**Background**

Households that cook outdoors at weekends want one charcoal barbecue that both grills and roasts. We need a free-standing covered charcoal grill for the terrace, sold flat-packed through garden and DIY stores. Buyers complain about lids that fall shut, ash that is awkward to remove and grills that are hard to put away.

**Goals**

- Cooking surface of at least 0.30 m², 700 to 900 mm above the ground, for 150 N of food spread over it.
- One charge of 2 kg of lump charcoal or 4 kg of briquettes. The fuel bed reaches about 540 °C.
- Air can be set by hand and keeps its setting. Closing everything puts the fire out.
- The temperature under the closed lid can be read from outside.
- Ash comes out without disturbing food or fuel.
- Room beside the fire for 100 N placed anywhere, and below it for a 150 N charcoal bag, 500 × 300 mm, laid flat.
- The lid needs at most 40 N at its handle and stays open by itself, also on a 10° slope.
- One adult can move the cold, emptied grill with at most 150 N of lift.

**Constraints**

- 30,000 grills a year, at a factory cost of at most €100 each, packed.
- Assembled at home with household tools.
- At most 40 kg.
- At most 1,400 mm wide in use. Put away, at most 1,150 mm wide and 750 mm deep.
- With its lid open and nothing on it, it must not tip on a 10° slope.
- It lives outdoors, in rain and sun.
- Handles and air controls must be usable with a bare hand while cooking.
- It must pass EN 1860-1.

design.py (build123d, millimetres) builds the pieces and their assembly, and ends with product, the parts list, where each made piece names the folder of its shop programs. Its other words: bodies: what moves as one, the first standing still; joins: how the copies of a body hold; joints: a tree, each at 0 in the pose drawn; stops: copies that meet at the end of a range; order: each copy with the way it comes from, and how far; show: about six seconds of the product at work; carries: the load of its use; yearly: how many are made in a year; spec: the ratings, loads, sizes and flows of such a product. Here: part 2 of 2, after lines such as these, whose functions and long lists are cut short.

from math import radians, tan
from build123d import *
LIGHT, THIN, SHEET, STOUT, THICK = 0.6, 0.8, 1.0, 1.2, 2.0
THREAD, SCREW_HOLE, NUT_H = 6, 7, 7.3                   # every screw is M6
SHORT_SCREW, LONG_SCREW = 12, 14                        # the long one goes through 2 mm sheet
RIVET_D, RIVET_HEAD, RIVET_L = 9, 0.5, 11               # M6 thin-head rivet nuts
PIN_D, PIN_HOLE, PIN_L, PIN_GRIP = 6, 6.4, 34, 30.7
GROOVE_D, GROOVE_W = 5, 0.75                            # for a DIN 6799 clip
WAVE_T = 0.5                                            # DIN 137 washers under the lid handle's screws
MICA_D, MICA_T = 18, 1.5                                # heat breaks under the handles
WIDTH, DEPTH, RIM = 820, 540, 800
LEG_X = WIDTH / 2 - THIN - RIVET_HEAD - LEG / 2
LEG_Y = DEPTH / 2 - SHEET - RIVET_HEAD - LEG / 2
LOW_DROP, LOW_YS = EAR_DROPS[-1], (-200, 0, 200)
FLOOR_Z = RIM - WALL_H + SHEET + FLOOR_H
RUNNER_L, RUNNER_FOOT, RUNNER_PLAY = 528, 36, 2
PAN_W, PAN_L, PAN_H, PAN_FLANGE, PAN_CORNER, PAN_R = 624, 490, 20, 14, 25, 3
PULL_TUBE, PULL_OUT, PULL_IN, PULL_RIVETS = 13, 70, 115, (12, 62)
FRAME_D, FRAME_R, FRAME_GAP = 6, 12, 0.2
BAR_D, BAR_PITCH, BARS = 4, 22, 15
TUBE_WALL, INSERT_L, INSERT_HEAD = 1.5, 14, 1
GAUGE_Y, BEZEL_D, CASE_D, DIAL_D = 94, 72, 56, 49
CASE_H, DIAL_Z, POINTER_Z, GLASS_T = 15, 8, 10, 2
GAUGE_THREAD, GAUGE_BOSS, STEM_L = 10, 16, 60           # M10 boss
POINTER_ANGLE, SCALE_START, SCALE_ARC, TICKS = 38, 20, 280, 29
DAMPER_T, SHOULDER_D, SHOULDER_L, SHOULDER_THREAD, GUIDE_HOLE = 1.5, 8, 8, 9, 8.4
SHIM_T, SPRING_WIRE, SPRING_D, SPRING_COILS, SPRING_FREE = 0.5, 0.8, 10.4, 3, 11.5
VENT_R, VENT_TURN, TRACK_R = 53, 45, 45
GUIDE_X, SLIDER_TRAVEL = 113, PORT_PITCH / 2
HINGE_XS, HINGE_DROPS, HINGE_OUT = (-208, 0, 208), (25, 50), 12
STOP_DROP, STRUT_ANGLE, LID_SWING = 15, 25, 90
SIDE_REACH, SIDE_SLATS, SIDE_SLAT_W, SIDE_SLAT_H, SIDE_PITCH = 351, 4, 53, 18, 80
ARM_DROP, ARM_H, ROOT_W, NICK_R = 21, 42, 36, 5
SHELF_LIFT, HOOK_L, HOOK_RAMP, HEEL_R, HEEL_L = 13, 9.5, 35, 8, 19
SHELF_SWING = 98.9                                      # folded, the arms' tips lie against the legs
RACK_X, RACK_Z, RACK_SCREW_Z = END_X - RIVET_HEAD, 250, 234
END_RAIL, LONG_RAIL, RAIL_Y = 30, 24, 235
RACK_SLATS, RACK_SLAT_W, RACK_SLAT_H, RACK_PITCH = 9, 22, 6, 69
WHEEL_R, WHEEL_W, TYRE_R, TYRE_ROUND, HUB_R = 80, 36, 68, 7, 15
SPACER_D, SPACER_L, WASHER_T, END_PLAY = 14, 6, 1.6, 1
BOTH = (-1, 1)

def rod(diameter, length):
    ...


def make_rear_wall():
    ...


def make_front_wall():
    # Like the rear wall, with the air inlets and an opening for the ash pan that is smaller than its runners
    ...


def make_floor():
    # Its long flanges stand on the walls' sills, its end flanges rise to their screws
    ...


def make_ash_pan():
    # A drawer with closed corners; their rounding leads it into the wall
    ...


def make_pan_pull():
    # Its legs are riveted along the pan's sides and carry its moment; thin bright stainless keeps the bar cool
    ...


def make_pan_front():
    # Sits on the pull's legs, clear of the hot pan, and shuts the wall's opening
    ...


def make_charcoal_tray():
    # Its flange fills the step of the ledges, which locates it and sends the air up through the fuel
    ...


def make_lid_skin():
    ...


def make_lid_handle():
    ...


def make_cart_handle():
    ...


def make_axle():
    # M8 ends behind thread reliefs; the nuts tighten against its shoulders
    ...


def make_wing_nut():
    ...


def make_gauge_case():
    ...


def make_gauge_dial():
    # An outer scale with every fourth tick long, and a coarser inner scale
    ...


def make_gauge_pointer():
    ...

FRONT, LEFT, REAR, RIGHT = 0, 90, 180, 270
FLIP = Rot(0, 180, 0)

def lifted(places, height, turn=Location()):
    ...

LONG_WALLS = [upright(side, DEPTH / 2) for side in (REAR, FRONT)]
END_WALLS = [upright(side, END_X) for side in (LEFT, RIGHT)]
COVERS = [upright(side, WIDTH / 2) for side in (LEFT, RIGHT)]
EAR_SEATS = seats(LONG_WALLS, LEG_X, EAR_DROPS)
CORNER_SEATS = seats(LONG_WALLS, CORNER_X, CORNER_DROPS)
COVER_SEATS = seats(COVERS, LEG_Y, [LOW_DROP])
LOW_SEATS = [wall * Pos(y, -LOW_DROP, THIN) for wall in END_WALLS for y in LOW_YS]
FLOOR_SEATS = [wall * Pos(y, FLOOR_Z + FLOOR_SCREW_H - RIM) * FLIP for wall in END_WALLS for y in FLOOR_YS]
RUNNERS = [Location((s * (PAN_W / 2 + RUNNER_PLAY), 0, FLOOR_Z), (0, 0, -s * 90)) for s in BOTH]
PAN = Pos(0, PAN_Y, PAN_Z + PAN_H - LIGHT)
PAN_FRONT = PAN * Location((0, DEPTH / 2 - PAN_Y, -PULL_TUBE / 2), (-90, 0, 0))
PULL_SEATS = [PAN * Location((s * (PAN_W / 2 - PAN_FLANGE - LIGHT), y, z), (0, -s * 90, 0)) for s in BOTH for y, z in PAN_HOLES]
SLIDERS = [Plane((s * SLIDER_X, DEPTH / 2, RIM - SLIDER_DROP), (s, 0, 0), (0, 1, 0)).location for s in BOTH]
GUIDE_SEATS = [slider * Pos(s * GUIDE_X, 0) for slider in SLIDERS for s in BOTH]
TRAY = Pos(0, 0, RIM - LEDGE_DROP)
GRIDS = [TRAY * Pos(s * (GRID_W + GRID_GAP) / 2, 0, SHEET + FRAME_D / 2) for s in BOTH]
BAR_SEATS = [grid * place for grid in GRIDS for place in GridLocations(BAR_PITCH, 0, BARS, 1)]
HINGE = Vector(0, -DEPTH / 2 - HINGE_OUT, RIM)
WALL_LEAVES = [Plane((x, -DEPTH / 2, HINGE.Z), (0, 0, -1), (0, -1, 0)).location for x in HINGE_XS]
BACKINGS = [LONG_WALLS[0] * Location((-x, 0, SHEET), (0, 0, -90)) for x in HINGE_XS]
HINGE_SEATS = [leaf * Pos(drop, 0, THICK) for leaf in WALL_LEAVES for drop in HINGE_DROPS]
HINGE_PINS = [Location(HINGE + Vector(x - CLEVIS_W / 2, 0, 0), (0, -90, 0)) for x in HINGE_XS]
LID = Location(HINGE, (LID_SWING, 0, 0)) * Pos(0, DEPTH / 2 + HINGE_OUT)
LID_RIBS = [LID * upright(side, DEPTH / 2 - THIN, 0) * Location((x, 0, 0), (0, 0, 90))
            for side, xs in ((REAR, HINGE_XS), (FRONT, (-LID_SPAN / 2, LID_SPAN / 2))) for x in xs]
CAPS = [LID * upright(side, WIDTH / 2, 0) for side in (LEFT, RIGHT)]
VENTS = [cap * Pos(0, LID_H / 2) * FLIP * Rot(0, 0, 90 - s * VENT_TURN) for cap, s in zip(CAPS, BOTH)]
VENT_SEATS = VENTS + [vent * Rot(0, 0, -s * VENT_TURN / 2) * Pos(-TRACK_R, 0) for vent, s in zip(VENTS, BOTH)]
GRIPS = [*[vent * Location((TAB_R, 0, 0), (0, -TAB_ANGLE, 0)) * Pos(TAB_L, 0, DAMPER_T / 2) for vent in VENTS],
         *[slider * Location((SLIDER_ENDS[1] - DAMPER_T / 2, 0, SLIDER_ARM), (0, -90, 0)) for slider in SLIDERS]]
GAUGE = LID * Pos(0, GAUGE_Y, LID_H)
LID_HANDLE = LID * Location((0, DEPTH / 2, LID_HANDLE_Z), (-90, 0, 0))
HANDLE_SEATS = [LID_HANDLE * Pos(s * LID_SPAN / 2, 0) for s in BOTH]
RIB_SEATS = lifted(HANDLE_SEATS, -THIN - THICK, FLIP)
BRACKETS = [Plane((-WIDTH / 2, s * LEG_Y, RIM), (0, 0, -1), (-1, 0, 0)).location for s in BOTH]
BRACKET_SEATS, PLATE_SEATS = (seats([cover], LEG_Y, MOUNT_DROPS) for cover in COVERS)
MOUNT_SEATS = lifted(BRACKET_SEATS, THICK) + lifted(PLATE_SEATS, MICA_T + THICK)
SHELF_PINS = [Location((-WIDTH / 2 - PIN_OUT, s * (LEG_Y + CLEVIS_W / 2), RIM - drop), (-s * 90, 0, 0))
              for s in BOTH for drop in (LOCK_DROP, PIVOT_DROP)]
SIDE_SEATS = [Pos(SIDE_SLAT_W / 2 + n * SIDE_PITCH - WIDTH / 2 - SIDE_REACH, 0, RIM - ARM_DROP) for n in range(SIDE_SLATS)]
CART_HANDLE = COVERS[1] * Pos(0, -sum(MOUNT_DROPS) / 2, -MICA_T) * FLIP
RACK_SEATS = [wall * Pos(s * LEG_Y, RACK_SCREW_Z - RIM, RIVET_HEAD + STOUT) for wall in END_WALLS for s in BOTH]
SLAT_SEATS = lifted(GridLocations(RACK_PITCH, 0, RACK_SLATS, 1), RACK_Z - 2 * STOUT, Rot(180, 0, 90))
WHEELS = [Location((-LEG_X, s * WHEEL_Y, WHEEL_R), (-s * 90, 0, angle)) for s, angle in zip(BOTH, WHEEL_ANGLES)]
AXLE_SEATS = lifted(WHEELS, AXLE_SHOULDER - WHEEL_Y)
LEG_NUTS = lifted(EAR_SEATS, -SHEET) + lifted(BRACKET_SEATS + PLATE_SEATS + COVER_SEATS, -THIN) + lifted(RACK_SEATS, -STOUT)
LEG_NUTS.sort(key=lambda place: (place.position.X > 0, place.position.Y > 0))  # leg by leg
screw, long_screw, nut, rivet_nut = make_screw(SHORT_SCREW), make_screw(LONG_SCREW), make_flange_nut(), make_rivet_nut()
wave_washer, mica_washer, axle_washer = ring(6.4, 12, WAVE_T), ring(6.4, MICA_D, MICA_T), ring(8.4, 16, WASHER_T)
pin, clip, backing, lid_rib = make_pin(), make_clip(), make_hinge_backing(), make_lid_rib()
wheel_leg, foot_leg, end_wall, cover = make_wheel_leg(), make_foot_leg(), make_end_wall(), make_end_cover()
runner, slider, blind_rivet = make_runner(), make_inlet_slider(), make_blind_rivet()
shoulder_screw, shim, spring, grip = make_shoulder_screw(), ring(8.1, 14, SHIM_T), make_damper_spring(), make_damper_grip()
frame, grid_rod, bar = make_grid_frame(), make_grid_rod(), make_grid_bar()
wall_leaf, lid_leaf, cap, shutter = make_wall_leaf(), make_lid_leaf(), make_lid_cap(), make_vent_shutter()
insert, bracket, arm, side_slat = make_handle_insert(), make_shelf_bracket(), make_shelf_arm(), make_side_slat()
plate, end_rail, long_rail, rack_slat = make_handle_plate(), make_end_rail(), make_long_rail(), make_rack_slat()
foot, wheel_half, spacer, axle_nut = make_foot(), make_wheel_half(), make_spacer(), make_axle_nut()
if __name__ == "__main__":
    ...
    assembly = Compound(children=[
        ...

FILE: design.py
        *[place * rivet_nut for place in LEG_NUTS + lifted(LOW_SEATS, -THIN)],  # Rivet nut
        LONG_WALLS[0] * make_rear_wall(),  # Rear wall-1
        LONG_WALLS[1] * make_front_wall(),  # Front wall-1
        *[place * end_wall for place in END_WALLS],  # End wall
        *[place * cover for place in COVERS],  # End cover

        *[place * screw for place in EAR_SEATS],  # Ear screw
        *[place * screw for place in CORNER_SEATS],  # Corner screw
        *[place * nut for place in lifted(CORNER_SEATS, -SHEET - THIN, FLIP)],  # Corner nut
        *[place * screw for place in COVER_SEATS + LOW_SEATS],  # Cover screw
        Pos(0, 0, FLOOR_Z) * FLIP * make_floor(),  # Floor-1
        *[place * screw for place in FLOOR_SEATS],  # Floor screw
        *[place * nut for place in lifted(FLOOR_SEATS, -THIN - LIGHT, FLIP)],  # Floor nut
        *[place * runner for place in RUNNERS],  # Runner
        PAN * make_ash_pan(),  # Ash pan-1
        PAN_FRONT * make_pan_front(),  # Pan front-1
        PAN_FRONT * Pos(0, 0, -PULL_IN) * make_pan_pull(),  # Pan pull-1
        *[place * blind_rivet for place in PULL_SEATS],  # Pull rivet
        *[place * slider for place in SLIDERS],  # Inlet slider
        *[place * shim for place in lifted(GUIDE_SEATS, DAMPER_T)],  # Slider washer
        *[place * shoulder_screw for place in GUIDE_SEATS],  # Slider screw
        *[place * nut for place in lifted(GUIDE_SEATS, -SHEET, FLIP)],  # Slider nut
        TRAY * make_charcoal_tray(),  # Charcoal tray-1
        *[place * frame for place in GRIDS],  # Grid frame
        *[place * Rot(0, -90, 0) * grid_rod for place in GRIDS],  # Grid rod
        *[place * bar for place in lifted(BAR_SEATS, (FRAME_D + BAR_D) / 2, Rot(90, 0, 0))],  # Grid bar
        *[place * wall_leaf for place in WALL_LEAVES],  # Wall leaf
        *[place * backing for place in BACKINGS],  # Hinge backing
        *[place * long_screw for place in HINGE_SEATS],  # Hinge screw
        *[place * nut for place in lifted(HINGE_SEATS, -2 * THICK - SHEET, FLIP)],  # Hinge nut
        *[Location(HINGE + Vector(x, 0, 0), (0, 0, 90)) * lid_leaf for x in HINGE_XS],  # Lid leaf
        *[place * pin for place in HINGE_PINS + SHELF_PINS],  # Pin
        *[place * clip for place in lifted(HINGE_PINS + SHELF_PINS, -PIN_GRIP - GROOVE_W)],  # Pin clip
        LID * make_lid_skin(),  # Lid skin-1
        *[place * lid_rib for place in LID_RIBS],  # Lid rib
        *[place * cap for place in CAPS],  # Lid cap
        *[place * shutter for place in VENTS],  # Vent shutter
        *[place * shim for place in lifted(VENT_SEATS, DAMPER_T)],  # Vent washer
        *[place * shoulder_screw for place in VENT_SEATS],  # Vent screw
        *[place * nut for place in lifted(VENT_SEATS, -THIN, FLIP)],  # Vent nut
        *[place * spring for place in lifted(VENT_SEATS + GUIDE_SEATS, DAMPER_T + SHIM_T)],  # Damper spring
        *[place * grip for place in GRIPS],  # Damper grip
        LID_HANDLE * Pos(0, 0, MICA_T + INSERT_HEAD) * make_lid_handle(),  # Lid handle-1
        *[place * insert for place in lifted(HANDLE_SEATS, MICA_T)],  # Handle insert
        *[place * mica_washer for place in HANDLE_SEATS + RIB_SEATS + PLATE_SEATS],  # Mica washer
        *[place * wave_washer for place in lifted(RIB_SEATS, MICA_T)],  # Handle washer
        *[place * long_screw for place in lifted(RIB_SEATS, MICA_T + WAVE_T)],  # Handle screw
        GAUGE * make_gauge_case(),  # Thermometer case-1
        GAUGE * Pos(0, 0, DIAL_Z) * make_gauge_dial(),  # Thermometer dial-1
        GAUGE * Location((0, 0, POINTER_Z), (0, 0, POINTER_ANGLE)) * make_gauge_pointer(),  # Thermometer pointer-1
        GAUGE * Pos(0, 0, CASE_H - GLASS_T) * rod(DIAL_D, GLASS_T),  # Thermometer glass-1
        GAUGE * Pos(0, 0, -THIN) * FLIP * make_wing_nut(),  # Wing nut-1
        *[place * bracket for place in BRACKETS],  # Shelf bracket
        *[Pos(-WIDTH / 2, s * LEG_Y, RIM - ARM_DROP) * FLIP * arm for s in BOTH],  # Shelf arm
        *[place * side_slat for place in lifted(SIDE_SEATS, SIDE_SLAT_H, Rot(180, 0, 90))],  # Side slat
        CART_HANDLE * Pos(0, 0, THICK) * make_cart_handle(),  # Cart handle-1
        *[CART_HANDLE * Location((s * LEG_Y, 0, 0), (0, 0, 90)) * plate for s in BOTH],  # Handle plate
        *[place * long_screw for place in MOUNT_SEATS],  # Mount screw
        *[Rot(0, 0, side) * Location((0, RACK_X, RACK_Z), (180, 0, 0)) * end_rail for side in (LEFT, RIGHT)],  # End rail
        *[Rot(0, 0, side) * Location((0, RAIL_Y, RACK_Z - STOUT), (180, 0, 0)) * long_rail for side in (REAR, FRONT)],  # Long rail
        *[place * rack_slat for place in SLAT_SEATS],  # Rack slat
        *[place * screw for place in RACK_SEATS],  # Rack screw
        Location((-LEG_X, 0, WHEEL_R), (90, 0, 0)) * make_axle(),  # Axle-1
        *[place * spacer for place in lifted(WHEELS, -WHEEL_W / 2 - SPACER_L)],  # Spacer
        *[place * Rot(turn, 0, 0) * wheel_half for place in WHEELS for turn in (0, 180)],  # Wheel half
        *[place * axle_washer for place in AXLE_SEATS],  # Axle washer
        *[place * axle_nut for place in lifted(AXLE_SEATS, WASHER_T)],  # Axle nut
        *[Pos(LEG_X, s * LEG_Y) * foot for s in BOTH],  # Foot
    ])


# ---- The product

def copies(name, last, first=1):
    return [f"{name}-{n}" for n in range(first, last + 1)]


def pairs(*names):
    return [copy for name in names for copy in copies(name, 2)]


def made(material, finish, *names, **more):
    return {name: {"folder": name.lower().replace(" ", "_"), "material": material, "finish": finish, **more} for name in names}


def bought(article, finish, *names, **more):
    return {name: {"bought": article, "finish": finish, **more} for name in names}


def thread(d, pitch, start, end, male=False):
    return [{"male": male, "d": d, "pitch": pitch, "from": [0, 0, start], "to": [0, 0, end]}]


def joined(how, pieces, *carriers):
    return [[piece, carrier, how] for carrier in carriers for piece in pieces]


def joint(name, kind, on, place, axis, **more):
    return {"name": name, "type": kind, "on": on, "moves": name, "at": list(place.position), "axis": list(axis), **more}


def stops(name, ends, *between):
    return [{"joint": name, "at": at, "between": list(between)} for at in ends]


def put(names, way, travel=40):
    return {"put": names, "from": list(way), "travel": travel}


def driven(name, places, first=1, travel=20):
    """Steps that put the copies of a piece in along their own z, one step for each direction."""
    ways = [tuple(round(v) for v in place.z_axis.direction) for place in places]
    return [put([f"{name}-{n}" for n, w in enumerate(ways, first) if w == way], way, travel) for way in dict.fromkeys(ways)]


def sprung(damper, places, first_spring):
    """Steps that put washers, springs, screws and nuts on a damper."""
    return [*driven(f"{damper} washer", places), *driven("Damper spring", places, first_spring),
            *driven(f"{damper} screw", places), *driven(f"{damper} nut", lifted(places, 0, FLIP))]


def group(name, first, *steps):
    return {"group": name, "steps": [{"put": [first]}, *steps]}


BLACK, PLATED, STAINLESS = "#2b2b2e paint", "black zinc flake", "stainless steel"
GAUGE_UNIT = "bimetal lid thermometer 50 to 400 C, M10"
UP, DOWN, TO_FRONT, TO_REAR, TO_LEFT, TO_RIGHT = (0, 0, 1), (0, 0, -1), (0, 1, 0), (0, -1, 0), (-1, 0, 0), (1, 0, 0)
SIDES, AXLE_ENDS = ((1, TO_LEFT), (2, TO_RIGHT)), ((1, TO_REAR), (2, TO_FRONT))
LEGS, PER_LEG, PER_COVER = pairs("Wheel leg", "Foot leg"), len(LEG_NUTS) // 4, len(LOW_YS)
RIVET_NUTS = copies("Rivet nut", len(LEG_NUTS) + len(LOW_SEATS))
COVER_NUTS = {1: RIVET_NUTS[len(LEG_NUTS):-PER_COVER], 2: RIVET_NUTS[-PER_COVER:]}
GRID_BARS = {n: copies("Grid bar", n * BARS, (n - 1) * BARS + 1) for n in (1, 2)}
HALVES = {n: copies("Wheel half", 2 * n, 2 * n - 1) for n in (1, 2)}
GAUGE_PARTS = ["Thermometer case-1", "Thermometer dial-1", "Thermometer glass-1"]

product = {
    "name": "Charcoal barbecue cart grill",
    "yearly": 30000,

    "pieces": {
        **made("steel DC01", BLACK, "Rear wall", "Front wall", "End wall", "End cover", "Floor", "Runner", "Ash pan",
               "Charcoal tray", "Lid skin", "Lid cap", "Lid rib", "Wall leaf", "Lid leaf", "Hinge backing",
               "Shelf bracket", "Shelf arm", "Side slat", "Handle plate", "End rail", "Long rail", "Rack slat"),
        **made("stainless steel 304", STAINLESS, "Pan pull", "Pan front", "Inlet slider", "Vent shutter", "Damper spring"),
        **made("mild steel S235", BLACK, "Wheel leg", "Foot leg", "Lid handle", "Cart handle"),
        **made("mild steel S235", BLACK, "Handle insert", threads=thread(THREAD, 1, 0, INSERT_L)),
        **made("mild steel S235", "#1c1c1e paint", "Grid frame", "Grid rod", "Grid bar"),
        **made("mild steel S235", "black zinc", "Axle", "Spacer"),
        **made("cold-heading steel C10C", "black zinc", "Pin"),
        **made("PP", "#232325 plastic", "Wheel half", "Foot"),
        **made("silicone", "black rubber", "Damper grip"),
        **bought(f"ISO7380 M6x{SHORT_SCREW}", PLATED, "Ear screw", "Corner screw", "Cover screw", "Rack screw", "Floor screw"),
        **bought(f"ISO7380 M6x{LONG_SCREW}", PLATED, "Hinge screw", "Mount screw", "Handle screw"),
        **bought(f"DIN 923 M6x{SHOULDER_L} shoulder screw", PLATED, "Slider screw", "Vent screw", material="steel",
                 threads=thread(THREAD, 1, 0, -SHOULDER_THREAD, male=True)),
        **bought("DIN 988 shim washer 8 x 14 x 0.5", STAINLESS, "Slider washer", "Vent washer", material="stainless steel 304"),
        **bought("ISO 15983 blind rivet 4 x 6", STAINLESS, "Pull rivet", material="stainless steel 304", set=True),
        **bought("DIN 6927 M6 all-metal flange lock nut", PLATED, "Corner nut", "Floor nut", "Hinge nut", "Slider nut", "Vent nut",
                 material="steel", threads=thread(THREAD, 1, 0, NUT_H)),
        **bought("M6 thin-head rivet nut", "zinc steel", "Rivet nut", material="steel", set=True,
                 threads=thread(THREAD, 1, -3, -RIVET_L)),
        **bought("DIN137 M6", STAINLESS, "Handle washer", material="stainless spring steel 301"),
        **bought("mica laminate washer 6.4 x 18 x 1.5, 500 C", "#4a4640 plastic", "Mica washer", material="mica", grams=0.7),
        **bought("DIN6799 5", PLATED, "Pin clip"),
        **bought("ISO7089 M8", PLATED, "Axle washer"),
        **bought("ISO7040 M8", PLATED, "Axle nut"),
        **bought("DIN315 M10", STAINLESS, "Wing nut", material="stainless steel 304"),
        **bought(GAUGE_UNIT, "chrome", "Thermometer case", material="stainless steel 304", grams=70,
                 threads=thread(GAUGE_THREAD, 1.5, 0, -GAUGE_BOSS, male=True)),
        **bought(GAUGE_UNIT, "black paint", "Thermometer dial", material="aluminium", grams=4),
        **bought(GAUGE_UNIT, "#d8352a paint", "Thermometer pointer", material="aluminium", grams=0.2),
        **bought(GAUGE_UNIT, "clear", "Thermometer glass", material="glass", grams=9),
    },
    "bodies": {
        "frame": ["Rear wall-1"],
        "lid": ["Lid skin-1", "Lid handle-1", "Wing nut-1", *GAUGE_PARTS, *copies("Lid leaf", 3), *copies("Lid rib", 5),
                *pairs("Lid cap", "Handle insert", "Handle washer", "Handle screw"), *copies("Mica washer", 4),
                *copies("Vent screw", 4), *copies("Vent washer", 4), *copies("Damper spring", 4), *copies("Vent nut", 4)],
        "pointer": ["Thermometer pointer-1"],
        "ash pan": ["Ash pan-1", "Pan pull-1", "Pan front-1", *copies("Pull rivet", 4)],
        "shelf pivot": ["Pin-5", "Pin-7", "Pin clip-5", "Pin clip-7"],  # the arms slide and turn on these loose pins
        "side shelf": pairs("Shelf arm") + copies("Side slat", SIDE_SLATS),
        **{f"vent {n}": [f"Vent shutter-{n}", f"Damper grip-{n}"] for n in (1, 2)},
        **{f"inlet {n}": [f"Inlet slider-{n}", f"Damper grip-{n + 2}"] for n in (1, 2)},
        **{f"wheel {n}": HALVES[n] for n in (1, 2)},
    },
    "joins": [
        *joined("weld", pairs("Lid cap") + copies("Lid rib", 5), "Lid skin-1"),  # spot welded
        *joined("weld", copies("Lid leaf", 3), "Lid skin-1"),  # TIG fillets, fused through the skin into the ribs
        *joined("solder", pairs("Handle insert"), "Lid handle-1"),  # silver brazed
        *joined("weld", pairs("Runner"), "Floor-1"),  # spot welded
        *joined("weld", ["Pan front-1"], "Pan pull-1"),  # TIG tacks
        *joined("stake", copies("Pull rivet", 4), "Pan pull-1"),
        *[[f"Damper grip-{n}", tab, "press"] for n, tab in enumerate(pairs("Vent shutter", "Inlet slider"), 1)],
        # The grids are resistance welded wherever two rods meet; each frame's own butt weld has no entry
        *[[f"Grid rod-{n}", f"Grid frame-{n}", "weld"] for n in (1, 2)],
        *[weld for n in (1, 2) for weld in joined("weld", GRID_BARS[n], f"Grid frame-{n}", f"Grid rod-{n}")],
        *joined("weld", copies("Rack slat", RACK_SLATS) + pairs("End rail"), *pairs("Long rail")),  # spot welded
        *joined("weld", copies("Side slat", SIDE_SLATS), *pairs("Shelf arm")),  # TIG tacks
        *joined("weld", pairs("Handle plate"), "Cart handle-1"),  # MIG fillets
        *[[*halves, "weld"] for halves in HALVES.values()],  # ultrasonic, with the horn in the pockets
        # Rivet nuts are upset behind the sheet by a pulling tool
        *[[copy, LEGS[n // PER_LEG], "crimp"] for n, copy in enumerate(RIVET_NUTS[:len(LEG_NUTS)])],
        *[[copy, f"End cover-{n}", "crimp"] for n in (1, 2) for copy in COVER_NUTS[n]],
        *[[f"Foot-{n}", f"Foot leg-{n}", "snap"] for n in (1, 2)],
        *joined("rests", ["Charcoal tray-1"], "Rear wall-1", "Front wall-1"),
        *joined("rests", pairs("Grid frame"), "Charcoal tray-1"),
    ],
    "joints": [
        # Open, the lid's weight keeps it on its stops, 24 degrees past its balance; on the way only the hand holds it
        joint("lid", "hinge", "frame", HINGE_PINS[1], TO_LEFT, range=[0, LID_SWING], holds_by="hand"),
        joint("pointer", "hinge", "lid", GAUGE, TO_FRONT, range=[0, POINTER_ANGLE - SCALE_START + SCALE_ARC], holds_by="load"),
        joint("ash pan", "slide", "frame", PAN, TO_FRONT, range=[0, PAN_L + RUNNER_PLAY], comes_out=True),
        joint("shelf pivot", "hinge", "frame", SHELF_PINS[1], TO_REAR, range=[0, SHELF_SWING],
              after={"side shelf": SHELF_LIFT}, holds_by=["Pin-4", "Shelf arm-1"]),
        joint("side shelf", "slide", "shelf pivot", SHELF_PINS[1], UP, range=[0, SHELF_LIFT], holds_by="hand"),
        *[joint(f"vent {n}", "hinge", "lid", VENTS[n - 1], TO_LEFT, range=[0, VENT_TURN],
                holds_by=[f"Lid cap-{n}", f"Vent shutter-{n}"]) for n in (1, 2)],
        *[joint(f"inlet {n}", "slide", "frame", SLIDERS[n - 1], -Vector(way), range=[0, SLIDER_TRAVEL],
                holds_by=["Front wall-1", f"Inlet slider-{n}"]) for n, way in SIDES],
        *[joint(f"wheel {n}", "hinge", "frame", WHEELS[n - 1], TO_FRONT) for n in (1, 2)],
    ],
    "stops": [
        *stops("lid", [0], "Lid leaf-2", "Wall leaf-2"),
        *stops("lid", [LID_SWING], "Lid skin-1", "Front wall-1"),
        *stops("ash pan", [0], "Pan front-1", "Front wall-1"),
        *stops("side shelf", [0, SHELF_LIFT], "Shelf arm-1", "Pin-5"),
        *stops("shelf pivot", [SHELF_SWING], "Shelf arm-1", "Wheel leg-1"),
        *stops("vent 1", [0, VENT_TURN], "Vent shutter-1", "Vent screw-3"),
        *stops("vent 2", [0, VENT_TURN], "Vent shutter-2", "Vent screw-4"),
        *stops("inlet 1", [0, SLIDER_TRAVEL], "Inlet slider-1", "Slider screw-2"),
        *stops("inlet 2", [0, SLIDER_TRAVEL], "Inlet slider-2", "Slider screw-4"),
    ],
    "order": [
        # The welded and riveted groups of the kit
        *[group(f"leg {n + 1}", name, *driven("Rivet nut", LEG_NUTS[n * PER_LEG:][:PER_LEG], n * PER_LEG + 1))
          for n, name in enumerate(LEGS)],
        *[group(f"cover {n}", f"End cover-{n}", put(COVER_NUTS[n], -Vector(way), 20)) for n, way in SIDES],
        *[group(f"grid {n}", f"Grid frame-{n}", put([f"Grid rod-{n}"], UP), put(GRID_BARS[n], UP)) for n in (1, 2)],
        group("bottom shelf", "End rail-1", put(pairs("Long rail"), DOWN), put(["End rail-2"], UP),
              put(copies("Rack slat", RACK_SLATS), DOWN)),
        group("side shelf", "Side slat-1", put(pairs("Shelf arm"), DOWN), put(copies("Side slat", SIDE_SLATS, 2), UP)),
        group("cart handle", "Cart handle-1", put(pairs("Handle plate"), TO_LEFT)),
        group("lid handle", "Lid handle-1", put(pairs("Handle insert"), DOWN)),
        *[group(f"wheel {n}", HALVES[n][0], put(HALVES[n][1:], -Vector(way))) for n, way in AXLE_ENDS],
        group("floor", "Floor-1", put(pairs("Runner"), UP)),
        group("pan pull", "Pan pull-1", put(["Pan front-1"], TO_REAR, 140)),
        group("ash pan", "Ash pan-1", put(["@pan pull"], TO_FRONT, 140), *driven("Pull rivet", PULL_SEATS)),
        group("front wall", "Front wall-1", put(pairs("Inlet slider"), TO_FRONT), *sprung("Slider", GUIDE_SEATS, 5),
              put(copies("Damper grip", 4, 3), TO_FRONT)),
        group("lid", "Lid skin-1", put(copies("Lid rib", 5), TO_LEFT, 640), put(copies("Lid leaf", 3), DOWN),
              *[put([f"Lid cap-{n}"], way) for n, way in SIDES], *driven("Vent shutter", VENTS), *sprung("Vent", VENT_SEATS, 1),
              *[put([f"Damper grip-{n}"], GRIPS[n - 1].x_axis.direction) for n in (1, 2)]),
        # Firebox
        group("rear wall", "Rear wall-1", put(copies("Hinge backing", 3), TO_LEFT, 640), put(copies("Wall leaf", 3), TO_REAR),
              *driven("Hinge screw", HINGE_SEATS), put(copies("Hinge nut", 6), TO_FRONT)),
        {"put": ["@floor"]}, *[put([f"End wall-{n}"], way, 60) for n, way in SIDES],
        *driven("Floor screw", FLOOR_SEATS), *driven("Floor nut", lifted(FLOOR_SEATS, 0, FLIP)),
        put(["@rear wall"], TO_REAR, 60), put(["@front wall"], TO_FRONT, 60),
        *driven("Corner screw", CORNER_SEATS), *driven("Corner nut", lifted(CORNER_SEATS, 0, FLIP), travel=60),
        # Cart
        *[put([f"@leg {n}"], way, 60) for n, way in enumerate((TO_LEFT, TO_LEFT, TO_RIGHT, TO_RIGHT), 1)],
        *driven("Ear screw", EAR_SEATS),
        put(["@bottom shelf"], TO_REAR, 600), *driven("Rack screw", RACK_SEATS),
        *[{"put": [f"@cover {n}"], "path": [[0, 0, 20], list(60 * Vector(way))]} for n, way in SIDES],
        *driven("Cover screw", COVER_SEATS + LOW_SEATS),
        put(pairs("Foot"), DOWN, 60), put(["Axle-1"], TO_REAR, 620),
        *[put([name], way, 70) for n, way in AXLE_ENDS
          for name in (f"Spacer-{n}", f"@wheel {n}", f"Axle washer-{n}", f"Axle nut-{n}")],
        put(pairs("Shelf bracket"), TO_LEFT), *driven("Mica washer", PLATE_SEATS, first=5), put(["@cart handle"], TO_RIGHT),
        *driven("Mount screw", MOUNT_SEATS),
        put(["@side shelf"], TO_LEFT, 60),
        *driven("Pin", SHELF_PINS, first=4, travel=40), put(copies("Pin clip", 7, 4), TO_LEFT, 20),
        # Lid, and what lies loose
        put(["@lid"], TO_REAR, 60), *driven("Pin", HINGE_PINS, travel=40), put(copies("Pin clip", 3), DOWN, 20),
        put([*GAUGE_PARTS, "Thermometer pointer-1"], TO_REAR, 80), put(["Wing nut-1"], TO_FRONT, 80),
        put(pairs("Mica washer"), UP), put(["@lid handle"], UP),
        put(copies("Mica washer", 4, 3), DOWN), put(pairs("Handle washer"), DOWN), put(pairs("Handle screw"), DOWN),
        put(["@ash pan"], TO_FRONT, 560), put(["Charcoal tray-1"], UP, 130), put(["@grid 1"], UP), put(["@grid 2"], UP),
    ],
    "show": [
        {"move": {"lid": LID_SWING}, "seconds": 1.2},
        {"move": {"pointer": 170}, "seconds": 0.8},
        {"move": {"vent 1": VENT_TURN, "vent 2": VENT_TURN, "inlet 1": SLIDER_TRAVEL, "inlet 2": SLIDER_TRAVEL, "pointer": 0},
         "seconds": 1},
        {"move": {"lid": 0, "ash pan": 300}, "seconds": 1.2},
        {"move": {"ash pan": 0, "side shelf": SHELF_LIFT}, "seconds": 0.8},
        {"move": {"shelf pivot": SHELF_SWING}, "seconds": 1},
    ],
    "carries": [
        {"on": GRID_BARS[1] + GRID_BARS[2], "newtons": 150},
        {"on": ["Charcoal tray-1"], "newtons": 40},
        {"on": copies("Side slat", SIDE_SLATS), "newtons": 100},
        {"on": copies("Rack slat", RACK_SLATS), "newtons": 150},
    ],
    "spec": {
        "size": [1260, None, 1435], "grams": 36000, "use": "outdoor", "hot": {"Charcoal tray-1": 540},
        "loads": [{"on": "Cart handle-1", "newtons": 150, "way": list(UP)}, {"joint": "lid", "newtons": 40}],
    },
}
